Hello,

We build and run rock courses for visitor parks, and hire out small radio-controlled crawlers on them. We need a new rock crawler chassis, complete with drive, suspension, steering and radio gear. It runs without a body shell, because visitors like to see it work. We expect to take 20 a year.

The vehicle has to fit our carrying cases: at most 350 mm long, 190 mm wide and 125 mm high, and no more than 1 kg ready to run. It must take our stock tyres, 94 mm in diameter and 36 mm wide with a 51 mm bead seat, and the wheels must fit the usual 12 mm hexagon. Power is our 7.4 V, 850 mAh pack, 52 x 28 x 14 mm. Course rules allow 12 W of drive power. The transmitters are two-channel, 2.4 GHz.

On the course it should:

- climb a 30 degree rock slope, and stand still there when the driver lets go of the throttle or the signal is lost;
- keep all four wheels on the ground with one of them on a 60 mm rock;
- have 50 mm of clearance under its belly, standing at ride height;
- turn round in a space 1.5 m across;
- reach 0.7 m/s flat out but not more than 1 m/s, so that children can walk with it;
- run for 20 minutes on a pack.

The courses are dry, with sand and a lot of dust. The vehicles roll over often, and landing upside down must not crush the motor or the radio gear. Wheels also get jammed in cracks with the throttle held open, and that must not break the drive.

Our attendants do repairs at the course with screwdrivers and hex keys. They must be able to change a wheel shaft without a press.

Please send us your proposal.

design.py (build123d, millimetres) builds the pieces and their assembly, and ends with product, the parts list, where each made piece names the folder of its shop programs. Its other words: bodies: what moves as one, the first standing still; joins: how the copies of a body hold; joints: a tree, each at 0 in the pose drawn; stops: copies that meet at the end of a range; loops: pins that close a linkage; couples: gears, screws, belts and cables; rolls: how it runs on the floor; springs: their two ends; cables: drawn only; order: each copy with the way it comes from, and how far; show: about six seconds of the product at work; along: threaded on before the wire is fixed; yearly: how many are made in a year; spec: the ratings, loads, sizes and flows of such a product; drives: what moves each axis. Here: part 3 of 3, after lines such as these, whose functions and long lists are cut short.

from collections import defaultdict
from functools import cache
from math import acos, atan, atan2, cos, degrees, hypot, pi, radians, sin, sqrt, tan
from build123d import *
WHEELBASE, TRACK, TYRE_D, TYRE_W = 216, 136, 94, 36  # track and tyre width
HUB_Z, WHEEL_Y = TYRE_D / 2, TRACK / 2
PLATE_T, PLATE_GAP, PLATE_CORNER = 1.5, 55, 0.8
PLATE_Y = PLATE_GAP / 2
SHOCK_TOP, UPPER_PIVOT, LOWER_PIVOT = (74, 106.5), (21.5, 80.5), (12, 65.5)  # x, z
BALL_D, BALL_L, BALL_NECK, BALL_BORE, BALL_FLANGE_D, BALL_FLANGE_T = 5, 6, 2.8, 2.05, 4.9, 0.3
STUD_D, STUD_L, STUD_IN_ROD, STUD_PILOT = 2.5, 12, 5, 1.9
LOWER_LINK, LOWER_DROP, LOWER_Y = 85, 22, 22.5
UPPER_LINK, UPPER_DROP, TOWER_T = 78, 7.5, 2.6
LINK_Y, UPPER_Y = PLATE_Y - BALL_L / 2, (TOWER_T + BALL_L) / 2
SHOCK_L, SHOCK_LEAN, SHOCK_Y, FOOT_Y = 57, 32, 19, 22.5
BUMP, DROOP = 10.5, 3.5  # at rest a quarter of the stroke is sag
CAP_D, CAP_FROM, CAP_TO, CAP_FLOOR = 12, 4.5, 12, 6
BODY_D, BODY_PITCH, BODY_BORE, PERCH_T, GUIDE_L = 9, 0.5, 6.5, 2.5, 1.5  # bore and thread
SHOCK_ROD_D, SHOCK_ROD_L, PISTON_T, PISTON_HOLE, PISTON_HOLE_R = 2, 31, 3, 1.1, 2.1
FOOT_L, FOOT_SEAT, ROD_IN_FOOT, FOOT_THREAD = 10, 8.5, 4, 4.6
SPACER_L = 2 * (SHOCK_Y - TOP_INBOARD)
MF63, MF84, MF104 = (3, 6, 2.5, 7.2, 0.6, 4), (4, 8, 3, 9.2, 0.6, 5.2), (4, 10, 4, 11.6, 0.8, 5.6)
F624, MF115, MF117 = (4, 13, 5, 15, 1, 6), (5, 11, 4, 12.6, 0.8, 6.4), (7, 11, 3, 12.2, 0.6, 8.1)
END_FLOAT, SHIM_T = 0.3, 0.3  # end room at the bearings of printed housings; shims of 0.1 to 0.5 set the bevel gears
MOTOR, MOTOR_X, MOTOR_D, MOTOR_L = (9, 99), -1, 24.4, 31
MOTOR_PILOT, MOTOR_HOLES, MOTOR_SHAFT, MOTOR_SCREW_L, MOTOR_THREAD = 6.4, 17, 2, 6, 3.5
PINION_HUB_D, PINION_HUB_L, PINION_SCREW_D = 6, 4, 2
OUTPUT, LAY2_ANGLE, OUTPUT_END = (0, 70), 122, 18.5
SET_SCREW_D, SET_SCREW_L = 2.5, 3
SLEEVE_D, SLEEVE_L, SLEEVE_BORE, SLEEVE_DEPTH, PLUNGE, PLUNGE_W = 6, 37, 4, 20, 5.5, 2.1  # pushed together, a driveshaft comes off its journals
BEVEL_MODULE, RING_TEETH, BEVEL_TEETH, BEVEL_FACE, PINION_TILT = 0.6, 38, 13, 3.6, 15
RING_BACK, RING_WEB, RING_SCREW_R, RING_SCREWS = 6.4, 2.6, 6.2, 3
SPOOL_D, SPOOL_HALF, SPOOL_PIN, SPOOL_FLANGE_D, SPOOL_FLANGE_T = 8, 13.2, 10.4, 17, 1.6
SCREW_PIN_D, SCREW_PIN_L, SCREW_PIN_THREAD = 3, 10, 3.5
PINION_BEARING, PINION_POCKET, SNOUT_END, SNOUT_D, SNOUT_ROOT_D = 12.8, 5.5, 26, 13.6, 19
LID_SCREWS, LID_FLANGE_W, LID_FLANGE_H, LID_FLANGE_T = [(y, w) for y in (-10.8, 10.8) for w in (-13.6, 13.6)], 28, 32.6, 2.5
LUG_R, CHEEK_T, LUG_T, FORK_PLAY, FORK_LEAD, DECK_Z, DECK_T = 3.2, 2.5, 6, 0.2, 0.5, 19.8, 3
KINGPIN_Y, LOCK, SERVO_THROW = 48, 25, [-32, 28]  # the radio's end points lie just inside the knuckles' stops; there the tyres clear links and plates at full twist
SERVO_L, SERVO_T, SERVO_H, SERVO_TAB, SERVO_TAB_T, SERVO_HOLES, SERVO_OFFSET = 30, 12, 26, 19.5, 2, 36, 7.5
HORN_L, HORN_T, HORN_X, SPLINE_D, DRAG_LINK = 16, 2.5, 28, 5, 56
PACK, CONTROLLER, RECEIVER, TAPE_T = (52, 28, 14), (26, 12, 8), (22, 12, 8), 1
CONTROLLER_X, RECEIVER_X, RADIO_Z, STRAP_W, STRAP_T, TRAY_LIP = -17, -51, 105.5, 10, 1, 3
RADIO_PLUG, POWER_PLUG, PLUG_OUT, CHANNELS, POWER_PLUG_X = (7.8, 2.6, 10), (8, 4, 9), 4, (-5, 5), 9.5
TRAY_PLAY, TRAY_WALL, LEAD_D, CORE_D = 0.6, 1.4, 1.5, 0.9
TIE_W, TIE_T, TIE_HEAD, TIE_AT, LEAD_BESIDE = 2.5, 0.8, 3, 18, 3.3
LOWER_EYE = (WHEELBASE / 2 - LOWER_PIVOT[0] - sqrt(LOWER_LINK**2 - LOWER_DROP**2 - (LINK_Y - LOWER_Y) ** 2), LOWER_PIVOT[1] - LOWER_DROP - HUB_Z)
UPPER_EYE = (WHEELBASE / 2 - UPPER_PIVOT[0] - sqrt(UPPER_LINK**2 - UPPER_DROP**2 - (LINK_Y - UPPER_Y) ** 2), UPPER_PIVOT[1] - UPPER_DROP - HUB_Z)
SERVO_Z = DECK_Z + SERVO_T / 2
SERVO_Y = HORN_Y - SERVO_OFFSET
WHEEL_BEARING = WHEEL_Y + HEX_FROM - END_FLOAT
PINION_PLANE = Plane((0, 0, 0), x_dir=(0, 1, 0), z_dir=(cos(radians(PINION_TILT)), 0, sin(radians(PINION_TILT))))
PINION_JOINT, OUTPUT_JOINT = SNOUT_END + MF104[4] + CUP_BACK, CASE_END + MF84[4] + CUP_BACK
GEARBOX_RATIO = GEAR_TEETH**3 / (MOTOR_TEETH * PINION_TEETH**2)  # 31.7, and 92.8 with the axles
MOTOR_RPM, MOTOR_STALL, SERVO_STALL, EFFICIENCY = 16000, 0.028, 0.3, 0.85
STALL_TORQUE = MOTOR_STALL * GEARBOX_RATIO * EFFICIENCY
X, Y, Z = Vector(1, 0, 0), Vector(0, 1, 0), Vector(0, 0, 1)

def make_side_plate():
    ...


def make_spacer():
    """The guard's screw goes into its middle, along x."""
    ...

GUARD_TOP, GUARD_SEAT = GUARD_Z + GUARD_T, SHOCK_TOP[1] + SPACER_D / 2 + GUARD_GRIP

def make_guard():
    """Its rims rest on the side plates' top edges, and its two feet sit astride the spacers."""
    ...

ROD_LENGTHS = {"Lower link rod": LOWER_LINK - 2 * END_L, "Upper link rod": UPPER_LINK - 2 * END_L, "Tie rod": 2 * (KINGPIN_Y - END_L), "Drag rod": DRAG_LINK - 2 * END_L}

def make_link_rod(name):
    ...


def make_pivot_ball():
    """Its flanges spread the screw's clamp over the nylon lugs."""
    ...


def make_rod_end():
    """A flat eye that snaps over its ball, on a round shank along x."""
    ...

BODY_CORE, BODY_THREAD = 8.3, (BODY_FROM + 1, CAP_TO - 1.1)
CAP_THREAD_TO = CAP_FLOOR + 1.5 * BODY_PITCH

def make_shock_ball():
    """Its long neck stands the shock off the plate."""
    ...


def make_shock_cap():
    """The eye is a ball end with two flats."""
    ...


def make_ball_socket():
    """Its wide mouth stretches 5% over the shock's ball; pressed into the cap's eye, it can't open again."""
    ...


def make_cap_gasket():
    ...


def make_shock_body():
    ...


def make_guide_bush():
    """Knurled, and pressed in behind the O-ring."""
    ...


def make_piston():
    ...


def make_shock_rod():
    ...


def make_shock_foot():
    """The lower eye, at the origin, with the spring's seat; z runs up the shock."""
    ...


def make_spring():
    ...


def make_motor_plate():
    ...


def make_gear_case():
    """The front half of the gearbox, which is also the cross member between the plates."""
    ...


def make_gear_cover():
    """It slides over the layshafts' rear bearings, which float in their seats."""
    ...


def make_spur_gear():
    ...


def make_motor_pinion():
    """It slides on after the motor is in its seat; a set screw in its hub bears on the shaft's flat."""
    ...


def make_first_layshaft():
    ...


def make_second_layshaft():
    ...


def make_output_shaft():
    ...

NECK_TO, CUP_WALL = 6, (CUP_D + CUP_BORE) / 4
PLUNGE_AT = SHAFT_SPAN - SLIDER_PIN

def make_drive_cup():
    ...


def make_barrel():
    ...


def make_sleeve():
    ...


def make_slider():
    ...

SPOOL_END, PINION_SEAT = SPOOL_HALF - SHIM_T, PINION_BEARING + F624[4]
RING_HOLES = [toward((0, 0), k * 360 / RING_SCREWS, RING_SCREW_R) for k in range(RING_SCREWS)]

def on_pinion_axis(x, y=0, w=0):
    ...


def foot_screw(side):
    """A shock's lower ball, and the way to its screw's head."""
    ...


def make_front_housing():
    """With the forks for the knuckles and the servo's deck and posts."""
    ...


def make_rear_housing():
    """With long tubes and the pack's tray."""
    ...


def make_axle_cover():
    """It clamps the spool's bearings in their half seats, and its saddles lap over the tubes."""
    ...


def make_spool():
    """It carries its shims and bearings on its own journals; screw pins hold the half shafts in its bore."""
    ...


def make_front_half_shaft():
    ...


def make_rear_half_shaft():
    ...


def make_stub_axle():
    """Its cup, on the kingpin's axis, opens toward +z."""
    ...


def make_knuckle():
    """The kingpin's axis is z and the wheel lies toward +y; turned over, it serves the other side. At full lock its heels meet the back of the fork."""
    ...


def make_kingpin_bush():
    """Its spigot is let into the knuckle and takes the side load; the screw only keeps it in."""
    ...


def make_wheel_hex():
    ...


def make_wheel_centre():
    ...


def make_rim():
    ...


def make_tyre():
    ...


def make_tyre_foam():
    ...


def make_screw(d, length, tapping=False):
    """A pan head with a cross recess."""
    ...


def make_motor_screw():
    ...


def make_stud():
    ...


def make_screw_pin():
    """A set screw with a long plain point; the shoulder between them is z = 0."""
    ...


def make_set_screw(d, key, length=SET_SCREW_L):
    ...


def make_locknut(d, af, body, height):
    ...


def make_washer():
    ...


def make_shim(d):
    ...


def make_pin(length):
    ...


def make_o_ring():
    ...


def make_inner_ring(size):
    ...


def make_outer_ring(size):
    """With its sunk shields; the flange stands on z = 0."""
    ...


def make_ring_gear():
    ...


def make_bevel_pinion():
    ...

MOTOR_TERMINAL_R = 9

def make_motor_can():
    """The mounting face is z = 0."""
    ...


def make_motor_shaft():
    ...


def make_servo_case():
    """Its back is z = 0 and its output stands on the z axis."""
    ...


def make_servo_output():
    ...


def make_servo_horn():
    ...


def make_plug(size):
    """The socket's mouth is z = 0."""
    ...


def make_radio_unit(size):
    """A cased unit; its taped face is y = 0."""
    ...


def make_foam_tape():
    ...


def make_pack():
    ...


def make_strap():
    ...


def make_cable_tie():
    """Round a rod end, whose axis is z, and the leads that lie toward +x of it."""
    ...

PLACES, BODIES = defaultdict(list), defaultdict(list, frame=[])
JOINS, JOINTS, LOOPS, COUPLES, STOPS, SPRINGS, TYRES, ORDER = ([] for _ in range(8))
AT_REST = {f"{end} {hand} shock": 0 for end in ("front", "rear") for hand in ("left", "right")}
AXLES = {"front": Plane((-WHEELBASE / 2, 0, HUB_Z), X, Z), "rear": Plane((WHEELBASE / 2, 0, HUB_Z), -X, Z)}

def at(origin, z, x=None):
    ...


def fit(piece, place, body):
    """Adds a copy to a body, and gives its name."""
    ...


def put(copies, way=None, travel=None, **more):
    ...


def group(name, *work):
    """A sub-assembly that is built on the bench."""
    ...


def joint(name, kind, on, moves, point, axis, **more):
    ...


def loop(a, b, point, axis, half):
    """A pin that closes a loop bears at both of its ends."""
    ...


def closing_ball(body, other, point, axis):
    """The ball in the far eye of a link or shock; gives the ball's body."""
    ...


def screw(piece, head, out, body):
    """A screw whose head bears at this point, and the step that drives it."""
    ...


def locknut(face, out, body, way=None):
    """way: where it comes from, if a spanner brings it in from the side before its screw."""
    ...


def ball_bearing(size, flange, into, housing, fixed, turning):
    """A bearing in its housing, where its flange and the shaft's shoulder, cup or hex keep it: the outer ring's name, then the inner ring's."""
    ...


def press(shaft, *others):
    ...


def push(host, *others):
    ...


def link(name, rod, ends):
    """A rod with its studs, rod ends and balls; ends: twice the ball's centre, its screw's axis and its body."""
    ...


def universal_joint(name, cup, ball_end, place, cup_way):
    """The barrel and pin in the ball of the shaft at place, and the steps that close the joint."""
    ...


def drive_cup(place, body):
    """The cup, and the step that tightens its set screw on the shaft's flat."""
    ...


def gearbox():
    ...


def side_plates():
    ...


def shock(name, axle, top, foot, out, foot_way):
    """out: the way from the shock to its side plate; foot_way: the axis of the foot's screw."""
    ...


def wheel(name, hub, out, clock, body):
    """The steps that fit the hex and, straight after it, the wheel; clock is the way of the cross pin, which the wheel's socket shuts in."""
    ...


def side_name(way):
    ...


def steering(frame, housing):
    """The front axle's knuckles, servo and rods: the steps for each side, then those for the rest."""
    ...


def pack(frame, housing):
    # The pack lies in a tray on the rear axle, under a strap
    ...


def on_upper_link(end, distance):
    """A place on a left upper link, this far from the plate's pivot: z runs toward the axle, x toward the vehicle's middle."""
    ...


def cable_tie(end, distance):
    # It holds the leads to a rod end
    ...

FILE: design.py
def axle_end(end):
    """An axle with its driveshaft, links, shocks and wheels: the steps before the side plates, and those after them."""
    frame, axle, spool_body, pinion_body = AXLES[end], f"{end} axle", f"{end} spool", f"{end} pinion"
    point, inward, sideways = frame.from_local_coords, frame.x_dir, frame.y_dir
    centre, snout = frame.origin, point(PINION_PLANE.z_dir) - frame.origin
    housing = fit(f"{end.title()} housing", frame.location, axle)

    # Pinion and driveshaft
    pinion = fit("Bevel pinion", at(centre, snout, sideways), pinion_body)
    rings = [ball_bearing(size, centre + snout * s, way, housing, axle, pinion_body) for size, s, way in (("4x13", PINION_BEARING, snout), ("4x10", SNOUT_END + MF104[4], -snout))]
    shim = fit("Shim 4x6", at(centre + snout * PINION_BEARING, -snout), pinion_body)
    push(pinion, rings[0][1], rings[1][1])
    low, high = centre + snout * PINION_JOINT, point((WHEELBASE / 2 - OUTPUT_JOINT, 0, OUTPUT[1] - HUB_Z))
    shaft_way = (low - high).normalized()
    sleeve_place, slider_place = at(high, shaft_way, sideways), at(low, -shaft_way, sideways)
    sleeve, slider = fit("Driveshaft sleeve", sleeve_place, f"{end} sleeve"), fit("Driveshaft slider", slider_place, f"{end} slider")
    high_cup, high_screw = drive_cup(at(high, -inward, -sideways), "output")
    low_cup, low_screw = drive_cup(at(low, snout, sideways), pinion_body)
    below = shaft_way.cross(sideways)
    plunge_pin = fit("Pin 2x6", at(high + shaft_way * PLUNGE_AT - below * SLEEVE_D / 2, below), f"{end} slider")
    press(slider, plunge_pin)
    driveshaft = group(f"{end} driveshaft", put(universal_joint(f"{end} upper joint", high_cup, sleeve, sleeve_place, inward)),
                       put(universal_joint(f"{end} lower joint", low_cup, slider, slider_place, -snout), shaft_way, SLEEVE_DEPTH), put(plunge_pin, below, SLEEVE_D + 1))
    before = [put(driveshaft, -inward, 8), high_screw]
    # The head bearing is pressed on the pinion on the bench, and into the housing by its flange; the tail bearing follows, with an anvil under the pinion's head.
    work = [put(housing), put(group(pinion_body, put(pinion), put(shim, snout, 20), put(rings[0], snout, 20)), -snout, 54), put(rings[1], snout, 10)]

    # Spool and ring gear
    spool_place = at(centre, -sideways, snout)
    spool, ring = fit("Spool", spool_place, spool_body), fit("Ring gear", spool_place, spool_body)
    ring_screws = [screw("Screw M2x4", (spool_place * Pos(*hole, RING_BACK + SPOOL_FLANGE_T)).position, -sideways, spool_body) for hole in RING_HOLES]
    spool_work = [put(spool), put(ring, sideways, 26), *ring_screws]
    for out in (-sideways, sideways):
        bearing = ball_bearing("7x11", centre + out * SPOOL_HALF, out, None, axle, spool_body)  # shut in between housing and cover
        push(spool, bearing[1])
        spool_work += [put(fit("Shim 7x9", at(centre + out * SPOOL_END, out), spool_body), out, 5), put(bearing, out, 5)]
    work.append(put(group(spool_body, *spool_work), -snout, 32))

    # Half shafts, knuckles and wheels
    knuckles, outfit = steering(frame, housing) if end == "front" else (None, pack(frame, housing))
    wheels, hubs = [], []
    for side in (-1, 1):
        out = sideways * side
        hand = side_name(out)
        if knuckles:
            place, body = at(centre + out * KINGPIN_Y, -out, snout), f"{hand} stub"
            shaft, wheel_shaft = fit("Front half shaft", place, spool_body), fit("Stub axle", place, body)
            work += [put(universal_joint(f"{hand} axle joint", wheel_shaft, shaft, place, out), out, 50), *knuckles[side][0]]
            push(wheel_shaft, *knuckles[side][1])
            hubs += [(f"{hand} wheel", "hinge", f"{hand} knuckle", body, place.position, Y), (f"{hand} axle barrel", "hinge", spool_body, f"{hand} axle joint", place.position, place.y_axis.direction)]
            loop(f"{hand} axle joint", body, place.position, snout, CUP_WALL)
        else:
            body = spool_body
            shaft = fit("Rear half shaft", at(centre, out, snout), body)
            outer = ball_bearing("5x11", centre + out * WHEEL_BEARING, -out, housing, axle, body)
            work += [put(shaft, out, 60), put(outer, out, 20)]
            push(shaft, outer[1])
        work.append(put(fit("Screw pin", at(centre + out * SPOOL_PIN - snout * MF115[0] / 2, -snout), spool_body), -snout, 24))
        wheels += wheel(f"{end} {hand}", centre + out * WHEEL_Y, out, snout, body)
    work += [put(fit("Axle cover", frame.location, axle), -snout, 30), *(screw("Tapping screw 2.2x8", point(on_pinion_axis(-LID_FLANGE_T, y, w)), -snout, axle) for y, w in LID_SCREWS), *outfit]

    # Links and shocks: frame and axle lie in a jig at ride height, joined only by the driveshaft, and the links go in one at a time.
    links, shocks, bolts = defaultdict(list), [], []
    for side in (-1, 1):
        out = sideways * side
        hand = side_name(out)
        for level, (x, z), (eye_x, eye_z), eye_y in (("lower", LOWER_PIVOT, LOWER_EYE, LOWER_Y), ("upper", UPPER_PIVOT, UPPER_EYE, UPPER_Y)):
            name, pivot, eye = f"{end} {hand} {level} link", point((WHEELBASE / 2 - x, side * LINK_Y, z - HUB_Z)), point((eye_x, side * eye_y, eye_z))
            joint(name, "ball", "frame", name, pivot, out)
            if carries_axle := (side, level) == (-1, "lower"):
                joint(axle, "ball", name, axle, eye, out)
            rod = link(name, f"{level.title()} link rod", ((pivot, out, "frame"), (eye, out, axle if carries_axle else closing_ball(name, axle, eye, out))))
            links[level] += [put(rod, -Z, 20) if level == "lower" else put(rod, out, 70, turn={"at": list(eye), "axis": list(sideways), "angle": 15}),
                             locknut(pivot - out * BALL_L / 2, -out, "frame", -Z), screw("Screw M2x12", pivot + out * (BALL_L / 2 + PLATE_T), out, "frame")]
        links["lower"].append(screw("Tapping screw 2x14", point((LOWER_EYE[0], side * (LOWER_Y + BALL_L / 2 + FORK_PLAY + CHEEK_T), LOWER_EYE[1])), out, axle))
        top, (foot, foot_way) = point((WHEELBASE / 2 - SHOCK_TOP[0], side * SHOCK_Y, SHOCK_TOP[1] - HUB_Z)), map(point, foot_screw(side))
        foot_way -= centre
        up = (top - foot + out * (FOOT_Y - SHOCK_Y)).normalized()
        shocks += [put(shock(f"{end} {hand} shock", axle, top, foot, out, foot_way), path=[list(up * 10), list(out * -3), list(up * 60)]), screw("Tapping screw 2x12", foot + foot_way * BALL_L / 2, foot_way, axle)]
        bolts.append(screw("Screw M3x20", top + out * (PLATE_Y + PLATE_T - SHOCK_Y), out, "frame"))
    tower, reach = point((UPPER_EYE[0], 0, UPPER_EYE[1])), UPPER_Y + BALL_L / 2
    links["upper"] += [screw("Screw M2x18", tower - sideways * reach, -sideways, axle), locknut(tower + sideways * reach, sideways, axle)]
    spacer = fit("Spacer", at(top - out * (SHOCK_Y + SPACER_L / 2), out, Z), "frame")

    joint(pinion_body, "hinge", axle, pinion_body, centre, snout)
    joint(f"{end} lower pin", "hinge", pinion_body, f"{end} lower joint", low, sideways)
    joint(f"{end} lower barrel", "hinge", f"{end} lower joint", f"{end} slider", low, slider_place.y_axis.direction)
    joint(f"{end} plunge", "slide", f"{end} slider", f"{end} sleeve", low, -shaft_way, range=[-PLUNGE, PLUNGE])
    joint(f"{end} upper barrel", "hinge", f"{end} sleeve", f"{end} upper joint", high, sleeve_place.y_axis.direction)
    loop(f"{end} upper joint", "output", high, sideways, CUP_WALL)
    joint(f"{end} wheels", "hinge", axle, spool_body, centre, Y)
    for hub in hubs:
        joint(*hub)
    COUPLES.append({"follows": f"{end} wheels", "drive": pinion_body, "ratio": sideways.Y * BEVEL_TEETH / RING_TEETH, "between": [ring, pinion]})
    return before, [put(group(axle, *work), -snout, 30), low_screw, *links["upper"], *links["lower"], *shocks, put(spacer, Z, 12), *bolts, *wheels]


BUILD = gearbox()
FRONT, REAR = (axle_end(end) for end in AXLES)
BUILD += [*FRONT[0], *REAR[0], *side_plates(), *FRONT[1], *REAR[1]]
BUILD += [cable_tie("front", UPPER_LINK - TIE_AT), cable_tie("rear", UPPER_LINK - TIE_AT), cable_tie("rear", TIE_AT)]
BUILD += [put(fit("Guard", Location(), "frame"), Z, 20), *(screw("Screw M2x5", (way * SHOCK_TOP[0], 0, GUARD_SEAT), Z, "frame") for way in (-1, 1))]

if __name__ == "__main__":
    assembly = Compound(children=[
        *[place * make_side_plate() for place in PLACES["Side plate"]],  # Side plate
        *[place * make_spacer() for place in PLACES["Spacer"]],  # Spacer
        *[place * make_guard() for place in PLACES["Guard"]],  # Guard
        *[place * make_link_rod("Lower link rod") for place in PLACES["Lower link rod"]],  # Lower link rod
        *[place * make_link_rod("Upper link rod") for place in PLACES["Upper link rod"]],  # Upper link rod
        *[place * make_link_rod("Tie rod") for place in PLACES["Tie rod"]],  # Tie rod
        *[place * make_link_rod("Drag rod") for place in PLACES["Drag rod"]],  # Drag rod
        *[place * make_rod_end() for place in PLACES["Rod end"]],  # Rod end
        *[place * make_pivot_ball() for place in PLACES["Pivot ball"]],  # Pivot ball
        *[place * make_shock_ball() for place in PLACES["Shock ball"]],  # Shock ball
        *[place * make_shock_cap() for place in PLACES["Shock cap"]],  # Shock cap
        *[place * make_ball_socket() for place in PLACES["Ball socket"]],  # Ball socket
        *[place * make_shock_body() for place in PLACES["Shock body"]],  # Shock body
        *[place * make_cap_gasket() for place in PLACES["Cap gasket"]],  # Cap gasket
        *[place * make_guide_bush() for place in PLACES["Guide bush"]],  # Guide bush
        *[place * make_piston() for place in PLACES["Piston"]],  # Piston
        *[place * make_shock_rod() for place in PLACES["Shock rod"]],  # Shock rod
        *[place * make_shock_foot() for place in PLACES["Shock foot"]],  # Shock foot
        *[place * make_spring() for place in PLACES["Spring"]],  # Spring
        *[place * make_gear_case() for place in PLACES["Gear case"]],  # Gear case
        *[place * make_gear_cover() for place in PLACES["Gear cover"]],  # Gear cover
        *[place * make_motor_plate() for place in PLACES["Motor plate"]],  # Motor plate
        *[place * make_motor_pinion() for place in PLACES["Motor pinion"]],  # Motor pinion
        *[place * make_first_layshaft() for place in PLACES["First layshaft"]],  # First layshaft
        *[place * make_second_layshaft() for place in PLACES["Second layshaft"]],  # Second layshaft
        *[place * make_output_shaft() for place in PLACES["Output shaft"]],  # Output shaft
        *[place * make_spur_gear() for place in PLACES["Spur gear"]],  # Spur gear
        *[place * make_drive_cup() for place in PLACES["Drive cup"]],  # Drive cup
        *[place * make_barrel() for place in PLACES["Joint barrel"]],  # Joint barrel
        *[place * make_sleeve() for place in PLACES["Driveshaft sleeve"]],  # Driveshaft sleeve
        *[place * make_slider() for place in PLACES["Driveshaft slider"]],  # Driveshaft slider
        *[place * make_front_housing() for place in PLACES["Front housing"]],  # Front housing
        *[place * make_rear_housing() for place in PLACES["Rear housing"]],  # Rear housing
        *[place * make_axle_cover() for place in PLACES["Axle cover"]],  # Axle cover
        *[place * make_spool() for place in PLACES["Spool"]],  # Spool
        *[place * make_front_half_shaft() for place in PLACES["Front half shaft"]],  # Front half shaft
        *[place * make_rear_half_shaft() for place in PLACES["Rear half shaft"]],  # Rear half shaft
        *[place * make_stub_axle() for place in PLACES["Stub axle"]],  # Stub axle
        *[place * make_knuckle() for place in PLACES["Knuckle"]],  # Knuckle
        *[place * make_kingpin_bush() for place in PLACES["Kingpin bush"]],  # Kingpin bush
        *[place * make_wheel_hex() for place in PLACES["Wheel hex"]],  # Wheel hex
        *[place * make_wheel_centre() for place in PLACES["Wheel centre"]],  # Wheel centre
        *[place * make_rim() for place in PLACES["Rim"]],  # Rim
        *[place * make_tyre() for place in PLACES["Tyre"]],  # Tyre
        *[place * make_tyre_foam() for place in PLACES["Tyre foam"]],  # Tyre foam
        *[place * make_ring_gear() for place in PLACES["Ring gear"]],  # Ring gear
        *[place * make_bevel_pinion() for place in PLACES["Bevel pinion"]],  # Bevel pinion
        *[place * make_motor_can() for place in PLACES["Motor"]],  # Motor
        *[place * make_motor_shaft() for place in PLACES["Motor shaft"]],  # Motor shaft
        *[place * make_servo_case() for place in PLACES["Servo"]],  # Servo
        *[place * make_servo_output() for place in PLACES["Servo output"]],  # Servo output
        *[place * make_servo_horn() for place in PLACES["Servo horn"]],  # Servo horn
        *[place * make_radio_unit(CONTROLLER) for place in PLACES["Speed controller"]],  # Speed controller
        *[place * make_radio_unit(RECEIVER) for place in PLACES["Receiver"]],  # Receiver
        *[place * make_foam_tape() for place in PLACES["Foam tape"]],  # Foam tape
        *[place * make_pack() for place in PLACES["Pack"]],  # Pack
        *[place * make_strap() for place in PLACES["Strap"]],  # Strap
        *[place * make_cable_tie() for place in PLACES["Cable tie"]],  # Cable tie
        *[place * make_plug(RADIO_PLUG) for place in PLACES["Radio plug"]],  # Radio plug
        *[place * make_plug(POWER_PLUG) for place in PLACES["Power plug"]],  # Power plug
        *[place * make_o_ring() for place in PLACES["O-ring"]],  # O-ring
        *[place * make_outer_ring(MF63) for place in PLACES["Bearing 3x6 outer"]],  # Bearing 3x6 outer
        *[place * make_inner_ring(MF63) for place in PLACES["Bearing 3x6 inner"]],  # Bearing 3x6 inner
        *[place * make_outer_ring(MF84) for place in PLACES["Bearing 4x8 outer"]],  # Bearing 4x8 outer
        *[place * make_inner_ring(MF84) for place in PLACES["Bearing 4x8 inner"]],  # Bearing 4x8 inner
        *[place * make_outer_ring(MF104) for place in PLACES["Bearing 4x10 outer"]],  # Bearing 4x10 outer
        *[place * make_inner_ring(MF104) for place in PLACES["Bearing 4x10 inner"]],  # Bearing 4x10 inner
        *[place * make_outer_ring(F624) for place in PLACES["Bearing 4x13 outer"]],  # Bearing 4x13 outer
        *[place * make_inner_ring(F624) for place in PLACES["Bearing 4x13 inner"]],  # Bearing 4x13 inner
        *[place * make_outer_ring(MF115) for place in PLACES["Bearing 5x11 outer"]],  # Bearing 5x11 outer
        *[place * make_inner_ring(MF115) for place in PLACES["Bearing 5x11 inner"]],  # Bearing 5x11 inner
        *[place * make_outer_ring(MF117) for place in PLACES["Bearing 7x11 outer"]],  # Bearing 7x11 outer
        *[place * make_inner_ring(MF117) for place in PLACES["Bearing 7x11 inner"]],  # Bearing 7x11 inner
        *[place * make_shim(4) for place in PLACES["Shim 4x6"]],  # Shim 4x6
        *[place * make_shim(7) for place in PLACES["Shim 7x9"]],  # Shim 7x9
        *[place * make_screw(2, 4) for place in PLACES["Screw M2x4"]],  # Screw M2x4
        *[place * make_screw(2, 5) for place in PLACES["Screw M2x5"]],  # Screw M2x5
        *[place * make_screw(2, 12) for place in PLACES["Screw M2x12"]],  # Screw M2x12
        *[place * make_screw(2, 14) for place in PLACES["Screw M2x14"]],  # Screw M2x14
        *[place * make_screw(2, 18) for place in PLACES["Screw M2x18"]],  # Screw M2x18
        *[place * make_screw(2, 20) for place in PLACES["Screw M2x20"]],  # Screw M2x20
        *[place * make_screw(3, 20) for place in PLACES["Screw M3x20"]],  # Screw M3x20
        *[place * make_screw(2, 6, tapping=True) for place in PLACES["Tapping screw 2x6"]],  # Tapping screw 2x6
        *[place * make_screw(2, 12, tapping=True) for place in PLACES["Tapping screw 2x12"]],  # Tapping screw 2x12
        *[place * make_screw(2, 14, tapping=True) for place in PLACES["Tapping screw 2x14"]],  # Tapping screw 2x14
        *[place * make_screw(2, 20, tapping=True) for place in PLACES["Tapping screw 2x20"]],  # Tapping screw 2x20
        *[place * make_screw(2.2, 8, tapping=True) for place in PLACES["Tapping screw 2.2x8"]],  # Tapping screw 2.2x8
        *[place * make_screw(2.5, 8, tapping=True) for place in PLACES["Tapping screw 2.5x8"]],  # Tapping screw 2.5x8
        *[place * make_pin(6) for place in PLACES["Pin 2x6"]],  # Pin 2x6
        *[place * make_pin(10) for place in PLACES["Pin 2x10"]],  # Pin 2x10
        *[place * make_pin(12) for place in PLACES["Pin 2x12"]],  # Pin 2x12
        *[place * make_motor_screw() for place in PLACES["Motor screw M2.5x6"]],  # Motor screw M2.5x6
        *[place * make_stud() for place in PLACES["Link stud"]],  # Link stud
        *[place * make_screw_pin() for place in PLACES["Screw pin"]],  # Screw pin
        *[place * make_set_screw(PINION_SCREW_D, 0.9) for place in PLACES["Set screw M2x3"]],  # Set screw M2x3
        *[place * make_set_screw(SET_SCREW_D, 1.3) for place in PLACES["Set screw M2.5x3"]],  # Set screw M2.5x3
        *[place * make_locknut(2, 4, 1.6, 2.2) for place in PLACES["Locknut M2"]],  # Locknut M2
        *[place * make_locknut(4, 7, 3.2, 5) for place in PLACES["Locknut M4"]],  # Locknut M4
        *[place * make_washer() for place in PLACES["Washer M4"]],  # Washer M4
    ])

NYLON, ALUMINIUM, STAINLESS, BRASS = "PA12", "aluminium 6061-T6", "stainless steel 303", "brass C360"
STEEL, GEAR_STEEL = "alloy steel 42CrMo4", "case-hardening steel 16MnCr5"  # 42CrMo4 is bought heat-treated, at about 30 HRC


def made(name, material, finish, **more):
    return {name: {"folder": name.lower().replace(" ", "_"), "material": material, "finish": finish, **more}}


def bought(name, what, finish=None, **more):
    return {name: {"bought": what, **({"finish": finish} if finish else {}), **more}}


def thread(male, d, pitch, start, end):
    return {"male": male, "d": d, "pitch": pitch, "from": list(start), "to": list(end)}


PIECES = {
    **made("Side plate", ALUMINIUM, "#b4b4b4 anodised aluminium"),
    **made("Spacer", ALUMINIUM, "aluminium"),
    **made("Guard", NYLON, "black plastic"),
    **{key: value for name in ROD_LENGTHS for key, value in made(name, ALUMINIUM, "aluminium").items()},
    **made("Shock ball", BRASS, "nickel"),
    **made("Shock cap", ALUMINIUM, "#a01428 anodised aluminium", threads=[thread(False, BODY_D, BODY_PITCH, (0, 0, CAP_TO), (0, 0, CAP_THREAD_TO))]),
    **made("Ball socket", "acetal (POM)", "black plastic"),
    **made("Shock body", ALUMINIUM, "#a01428 anodised aluminium", threads=[thread(True, BODY_D, BODY_PITCH, (0, 0, BODY_THREAD[0]), (0, 0, BODY_THREAD[1]))]),
    **made("Cap gasket", "rubber NBR", "black rubber"),
    **made("Guide bush", BRASS, "brass"),
    **made("Piston", BRASS, "brass", threads=[thread(False, 2, 0.4, (0, 0, 0), (0, 0, PISTON_T))]),
    **made("Shock rod", STAINLESS, "stainless steel", threads=[thread(True, 2, 0.4, (0, 0, 0), (0, 0, PISTON_T)), thread(True, 2, 0.4, (0, 0, SHOCK_ROD_L), (0, 0, SHOCK_ROD_L - FOOT_THREAD))]),
    **made("Spring", "spring steel", "#d8d23c paint"),
    **made("Gear case", NYLON, "black plastic"),
    **made("Gear cover", NYLON, "black plastic"),
    **made("Motor plate", ALUMINIUM, "aluminium"),
    **made("Motor pinion", BRASS, "brass"),
    **made("First layshaft", GEAR_STEEL, "steel"),
    **made("Second layshaft", GEAR_STEEL, "steel"),
    **made("Output shaft", STEEL, "steel"),
    **made("Spur gear", STEEL, "steel"),
    **made("Drive cup", STEEL, "blackened steel"),
    **made("Joint barrel", STEEL, "blackened steel"),
    **made("Driveshaft sleeve", STEEL, "nickel"),
    **made("Driveshaft slider", STEEL, "nickel"),
    **made("Front housing", NYLON, "black plastic"),
    **made("Rear housing", NYLON, "black plastic"),
    **made("Axle cover", NYLON, "black plastic"),
    **made("Spool", STEEL, "steel"),
    **made("Front half shaft", STEEL, "blackened steel"),
    **made("Rear half shaft", STEEL, "blackened steel"),
    **made("Stub axle", STEEL, "blackened steel"),
    **made("Knuckle", NYLON, "black plastic"),
    **made("Kingpin bush", BRASS, "brass"),
    **made("Wheel hex", ALUMINIUM, "aluminium"),
    **made("Wheel centre", ALUMINIUM, "polished aluminium"),
    **made("Rim", NYLON, "black plastic"),

    **made("Tyre foam", "foam", "dark grey foam"),
    **bought("Tyre", "RC rock crawler tyre 94 x 36 for 2 inch rims", "black rubber", material="rubber NR"),
    **bought("Rod end", "moulded nylon RC rod end M2.5 x 21 for a 5 mm ball", "black plastic", material="PA6"),
    **bought("Shock foot", "moulded nylon RC shock end M2 with spring seat, for a 5 mm ball", "black plastic", material="PA6",
             threads=[thread(False, SHOCK_ROD_D, 0.4, (0, 0, FOOT_L), (0, 0, FOOT_L - ROD_IN_FOOT - 1))]),
    **bought("Pivot ball", "flanged steel pivot ball 5 x 6, bore 2", "nickel", material="steel"),
    **bought("Ring gear", "hardened ring gear 38T module 0.6, stock bevel set", "steel", material="steel", threads=[thread(False, 2, 0.4, (*hole, RING_BACK), (*hole, RING_BACK - RING_WEB)) for hole in RING_HOLES]),
    **bought("Bevel pinion", "hardened pinion shaft 13T module 0.6, stock bevel set", "steel", material="steel"),
    **bought("Motor", "brushed DC motor 370 size 7.4 V 12 W, 16000 rpm, stall 28 mNm at 7 A, shaft with a flat", "steel", material="steel", grams=50,
             threads=[thread(False, 2.5, 0.45, (way * MOTOR_HOLES / 2, 0, 0), (way * MOTOR_HOLES / 2, 0, -MOTOR_THREAD)) for way in (-1, 1)]),
    **bought("Motor shaft", "brushed DC motor 370 size 7.4 V 12 W, 16000 rpm, stall 28 mNm at 7 A, shaft with a flat", "steel", material="steel", grams=1),
    **bought("Servo", "mini servo 5 V 1 A, metal gears, 0.3 N m", "black plastic", grams=18),
    **bought("Servo output", "mini servo 5 V 1 A, metal gears, 0.3 N m", "brass", grams=1, threads=[thread(False, 2, 0.4, (0, 0, HORN_X + HORN_T - 1.2), (0, 0, SERVO_H - 1.5))]),
    **bought("Servo horn", "splined servo horn 16 mm", "black anodised aluminium", material="aluminium"),
    **bought("Speed controller", "brushed speed controller 7.4 V 10 A with switch, drag brake, low-voltage cut-off, settable stall cut-off and 5 V 1.5 A regulator", "black plastic", grams=6),
    **bought("Receiver", "2.4 GHz two-channel receiver 5 V with failsafe and inner aerial", "black plastic", grams=3),
    **bought("Foam tape", "double-sided foam tape 1 mm", "dark grey foam", material="foam"),
    **bought("Pack", "lithium polymer pack 7.4 V 850 mAh with protection board, thermistor and plug", "black plastic", grams=46),
    **bought("Radio plug", "keyed three-pin servo plug 3 A", "black plastic", grams=0.3),
    **bought("Power plug", "keyed two-pin plug 10 A", "black plastic", grams=0.5),
    **bought("Strap", "hook-and-loop strap 10 mm", "black fabric", material="fabric"),
    **bought("Cable tie", "nylon cable tie 2.5 mm", "black plastic", material="PA6"),
    **{key: value for size in ("4x6", "7x9") for key, value in bought(f"Shim {size}", f"shim washer {size}x{SHIM_T}", "steel", material="steel").items()},
    **{key: value for size, name in (("3x6", "MF63ZZ 3x6x2.5"), ("4x8", "MF84ZZ 4x8x3"), ("4x10", "MF104ZZ 4x10x4"), ("4x13", "F624ZZ 4x13x5"), ("5x11", "MF115ZZ 5x11x4"), ("7x11", "MF117ZZ 7x11x3"))
       for ring in ("outer", "inner") for key, value in bought(f"Bearing {size} {ring}", f"flanged ball bearing {name}", "steel", material="steel").items()},
    # Every screw, stud and rod that goes into metal without a locknut is set with threadlocker.
    **{f"Screw M{size}": {"bought": f"ISO7045 M{size}"} for size in ("2x4", "2x5", "2x12", "2x14", "2x18", "2x20", "3x20")},
    **{f"Tapping screw {size}": {"bought": f"TAPPING {size}"} for size in ("2x6", "2x12", "2x14", "2x20", "2.2x8", "2.5x8")},
    **{key: value for length in (6, 10, 12) for key, value in bought(f"Pin 2x{length}", f"hardened dowel pin 2 x {length}, ISO 8734", "steel", material="steel").items()},
    **bought("Motor screw M2.5x6", "ISO4762 M2.5x6"),
    **bought("Link stud", "steel stud M2.5 x 12", "zinc steel", material="steel",
             threads=[thread(True, STUD_D, 0.45, (0, 0, -STUD_L), (0, 0, STUD_IN_ROD - STUD_L)), thread(True, STUD_D, -0.45, (0, 0, 0), (0, 0, STUD_IN_ROD - STUD_L))]),
    **bought("Screw pin", "hardened screw pin M3 x 2 x 10, hex socket", "blackened steel", material="steel", threads=[thread(True, SCREW_PIN_D, 0.5, (0, 0, SCREW_PIN_THREAD), (0, 0, 0))]),
    **bought("Set screw M2x3", "ISO4026 M2x3"),
    **bought("Set screw M2.5x3", "ISO4026 M2.5x3"),
    **bought("Locknut M2", "ISO10511 M2"),
    **bought("Locknut M4", "ISO10511 M4"),
    **bought("Washer M4", "ISO7089 M4"),
    **bought("O-ring", "ORING 2x1", "red rubber", material="silicone"),  # 40 Shore A
}


def along_link(end, distance, toward_axle, lift=0):
    """A lead's point on the inner side of a left upper link."""
    place = on_upper_link(end, distance)
    return [f"{end} left upper link", place.origin + place.x_dir * LEAD_BESIDE + Z * lift, place.z_dir * (1 if toward_axle else -1)]


def lead(d, colour, *through):
    return {"d": d, "finish": f"{colour} rubber", "through": [[body, list(point), list(way)] for body, point, way in through]}


def three_cores(colour, *through):
    """A flat lead: ground, 5 V and signal; each point ends with the way across the lead."""
    return [lead(CORE_D, colour, *((body, Vector(point) + Vector(wide).normalized() * k * CORE_D, way) for body, point, way, wide in through)) for k in (-1, 0, 1)]


UNIT_Y, PLUG_Y = TAPE_T - PLATE_Y + CONTROLLER[1], TAPE_T - PLATE_Y + RECEIVER[1] + PLUG_OUT
CONTROLLER_ENDS = [CONTROLLER_X + way * CONTROLLER[0] / 2 for way in (-1, 1)]
TERMINALS = [(PLACES["Motor"][0] * Pos(0, way * MOTOR_TERMINAL_R, -MOTOR_L - 2)).position for way in (1, -1)]
POWER_LEAD_END = PLACES["Power plug"][0].position - X * POWER_PLUG[1] / 2 + Z * (PLUG_OUT - LEAD_D)
SERVO_BACK = AXLES["front"].from_local_coords((0, SERVO_Y - 3, SERVO_Z + 3.5))

# 7.4 V rail: the pack (850 mAh, 10 A) feeds the speed controller by two 20 AWG leads; the controller's switch stops everything.
# Motor: 7 A at stall, from the controller's 10 A bridge, by two 20 AWG leads; the bridge shorts it as the drag brake.
# 5 V rail: the controller's regulator (1.5 A) feeds the receiver by the three-core lead that brings back the throttle signal, on channel 2.
# Servo: 1 A at stall, on channel 1 of the receiver, by the orange three-core lead; its potentiometer is the only sensor.
CABLES = [
    *(lead(LEAD_D, "black", ("rear axle", POWER_LEAD_END + Y * k, -X), ("rear axle", (97, k, 81), (-1, 0, -0.3)), *(along_link("rear", s, False, 0.8 * k) for s in (UPPER_LINK - TIE_AT, TIE_AT)),
           ("frame", (28, k - 18.5, 88), Z), ("frame", (28, k - 21.5, 97), Z), ("frame", (20, k - 21.5, RADIO_Z), -X), ("frame", (CONTROLLER_ENDS[1], k - 21.5, RADIO_Z), -X)) for k in (-1, 1)),
    lead(LEAD_D, "black", ("frame", (CONTROLLER_ENDS[0], -18, 103), -X), ("frame", (-36, -10.5, 101.5), (0, 1, -0.4)), ("frame", TERMINALS[0], (0.2, 1, -0.5))),
    lead(LEAD_D, "yellow", ("frame", (CONTROLLER_ENDS[0], -22, 105.5), -X), ("frame", (-37.5, -13, 105), Y), ("frame", (-37, -1, 105.5), (0.2, 1, 0.3)), ("frame", (-33.5, 10.5, 111.5), (0.1, 1, 0)), ("frame", TERMINALS[1], -Z)),
    *three_cores("black", ("frame", (-24, UNIT_Y, 107.5), Y, X), ("frame", (-35, -5, 107.5), -X, Y), ("frame", (RECEIVER_X + CHANNELS[1], PLUG_Y, RADIO_Z), -Y, -X)),
    *three_cores("orange", ("frame", (RECEIVER_X + CHANNELS[0], PLUG_Y, RADIO_Z), Y, X), ("frame", (-54.2, 4, 95.5), (0.15, 0.1, -1), X), ("frame", (-44.7, 4, 81), (1, -0.2, -0.7), (0.7, 0, 1)),
                 ("frame", (-38.5, -4, 77), (0, -1, -0.2), Z), *((*along_link("front", s, True), Z) for s in (32, UPPER_LINK - TIE_AT)), ("front axle", (-97, -1, 79.5), -X, Z), ("front axle", SERVO_BACK, (-1, -0.1, -0.2), Z)),
]


def pose(seconds, drive, servo=0, front=(0, 0), rear=(0, 0)):
    return {"move": {"drive": drive, "servo": servo, **dict(zip(AT_REST, front + rear))}, "seconds": seconds}


product = {
    "name": "RC rock crawler chassis",
    "yearly": 20,
    "pieces": PIECES,
    "bodies": dict(BODIES),
    "joins": JOINS,
    "joints": JOINTS,
    "stops": STOPS,
    "loops": LOOPS,
    "couples": COUPLES,
    "springs": SPRINGS,
    # One motor turns all four wheels from the gearbox's output.
    "drives": [{"joint": "drive", "by": ["Motor-1", "Motor shaft-1"], "rated": round(STALL_TORQUE / 4, 2), "peak": round(STALL_TORQUE, 2), "speed": round(6 * MOTOR_RPM / GEARBOX_RATIO, -2)},
               {"joint": "servo", "by": ["Servo-1", "Servo output-1"], "rated": round(SERVO_STALL / 3, 2), "peak": SERVO_STALL, "speed": 400}],
    "cables": CABLES,
    "order": ORDER + BUILD,
    "rolls": {"along": [-1, 0, 0], "wheels": [["rear wheels", tyre] for tyre in TYRES[2:]], "driven_by": "rear wheels"},
    "show": [pose(0.7, -360), pose(0.6, -540, SERVO_THROW[0]), pose(0.8, -900, SERVO_THROW[0], (BUMP, -DROOP), (-DROOP, BUMP)), pose(0.8, -1080, SERVO_THROW[1], (BUMP, -DROOP), (-DROOP, BUMP)),
             pose(1, -1440, SERVO_THROW[1], (-DROOP, BUMP), (BUMP, -DROOP)), pose(0.8, -1620, SERVO_THROW[0], (-DROOP, BUMP), (BUMP, -DROOP)), pose(0.8, -1800, 0, (BUMP, BUMP), (BUMP, BUMP)), pose(0.7, -2160)],
    "spec": {"grams": 900, "size": [WHEELBASE + TYRE_D, TRACK + TYRE_W, GUARD_TOP], "volts": 7.4, "watts": 12,
             "loads": [{"joint": "drive", "newton_metres": round(STALL_TORQUE, 2)}, {"joint": "servo", "newton_metres": SERVO_STALL}]},
}
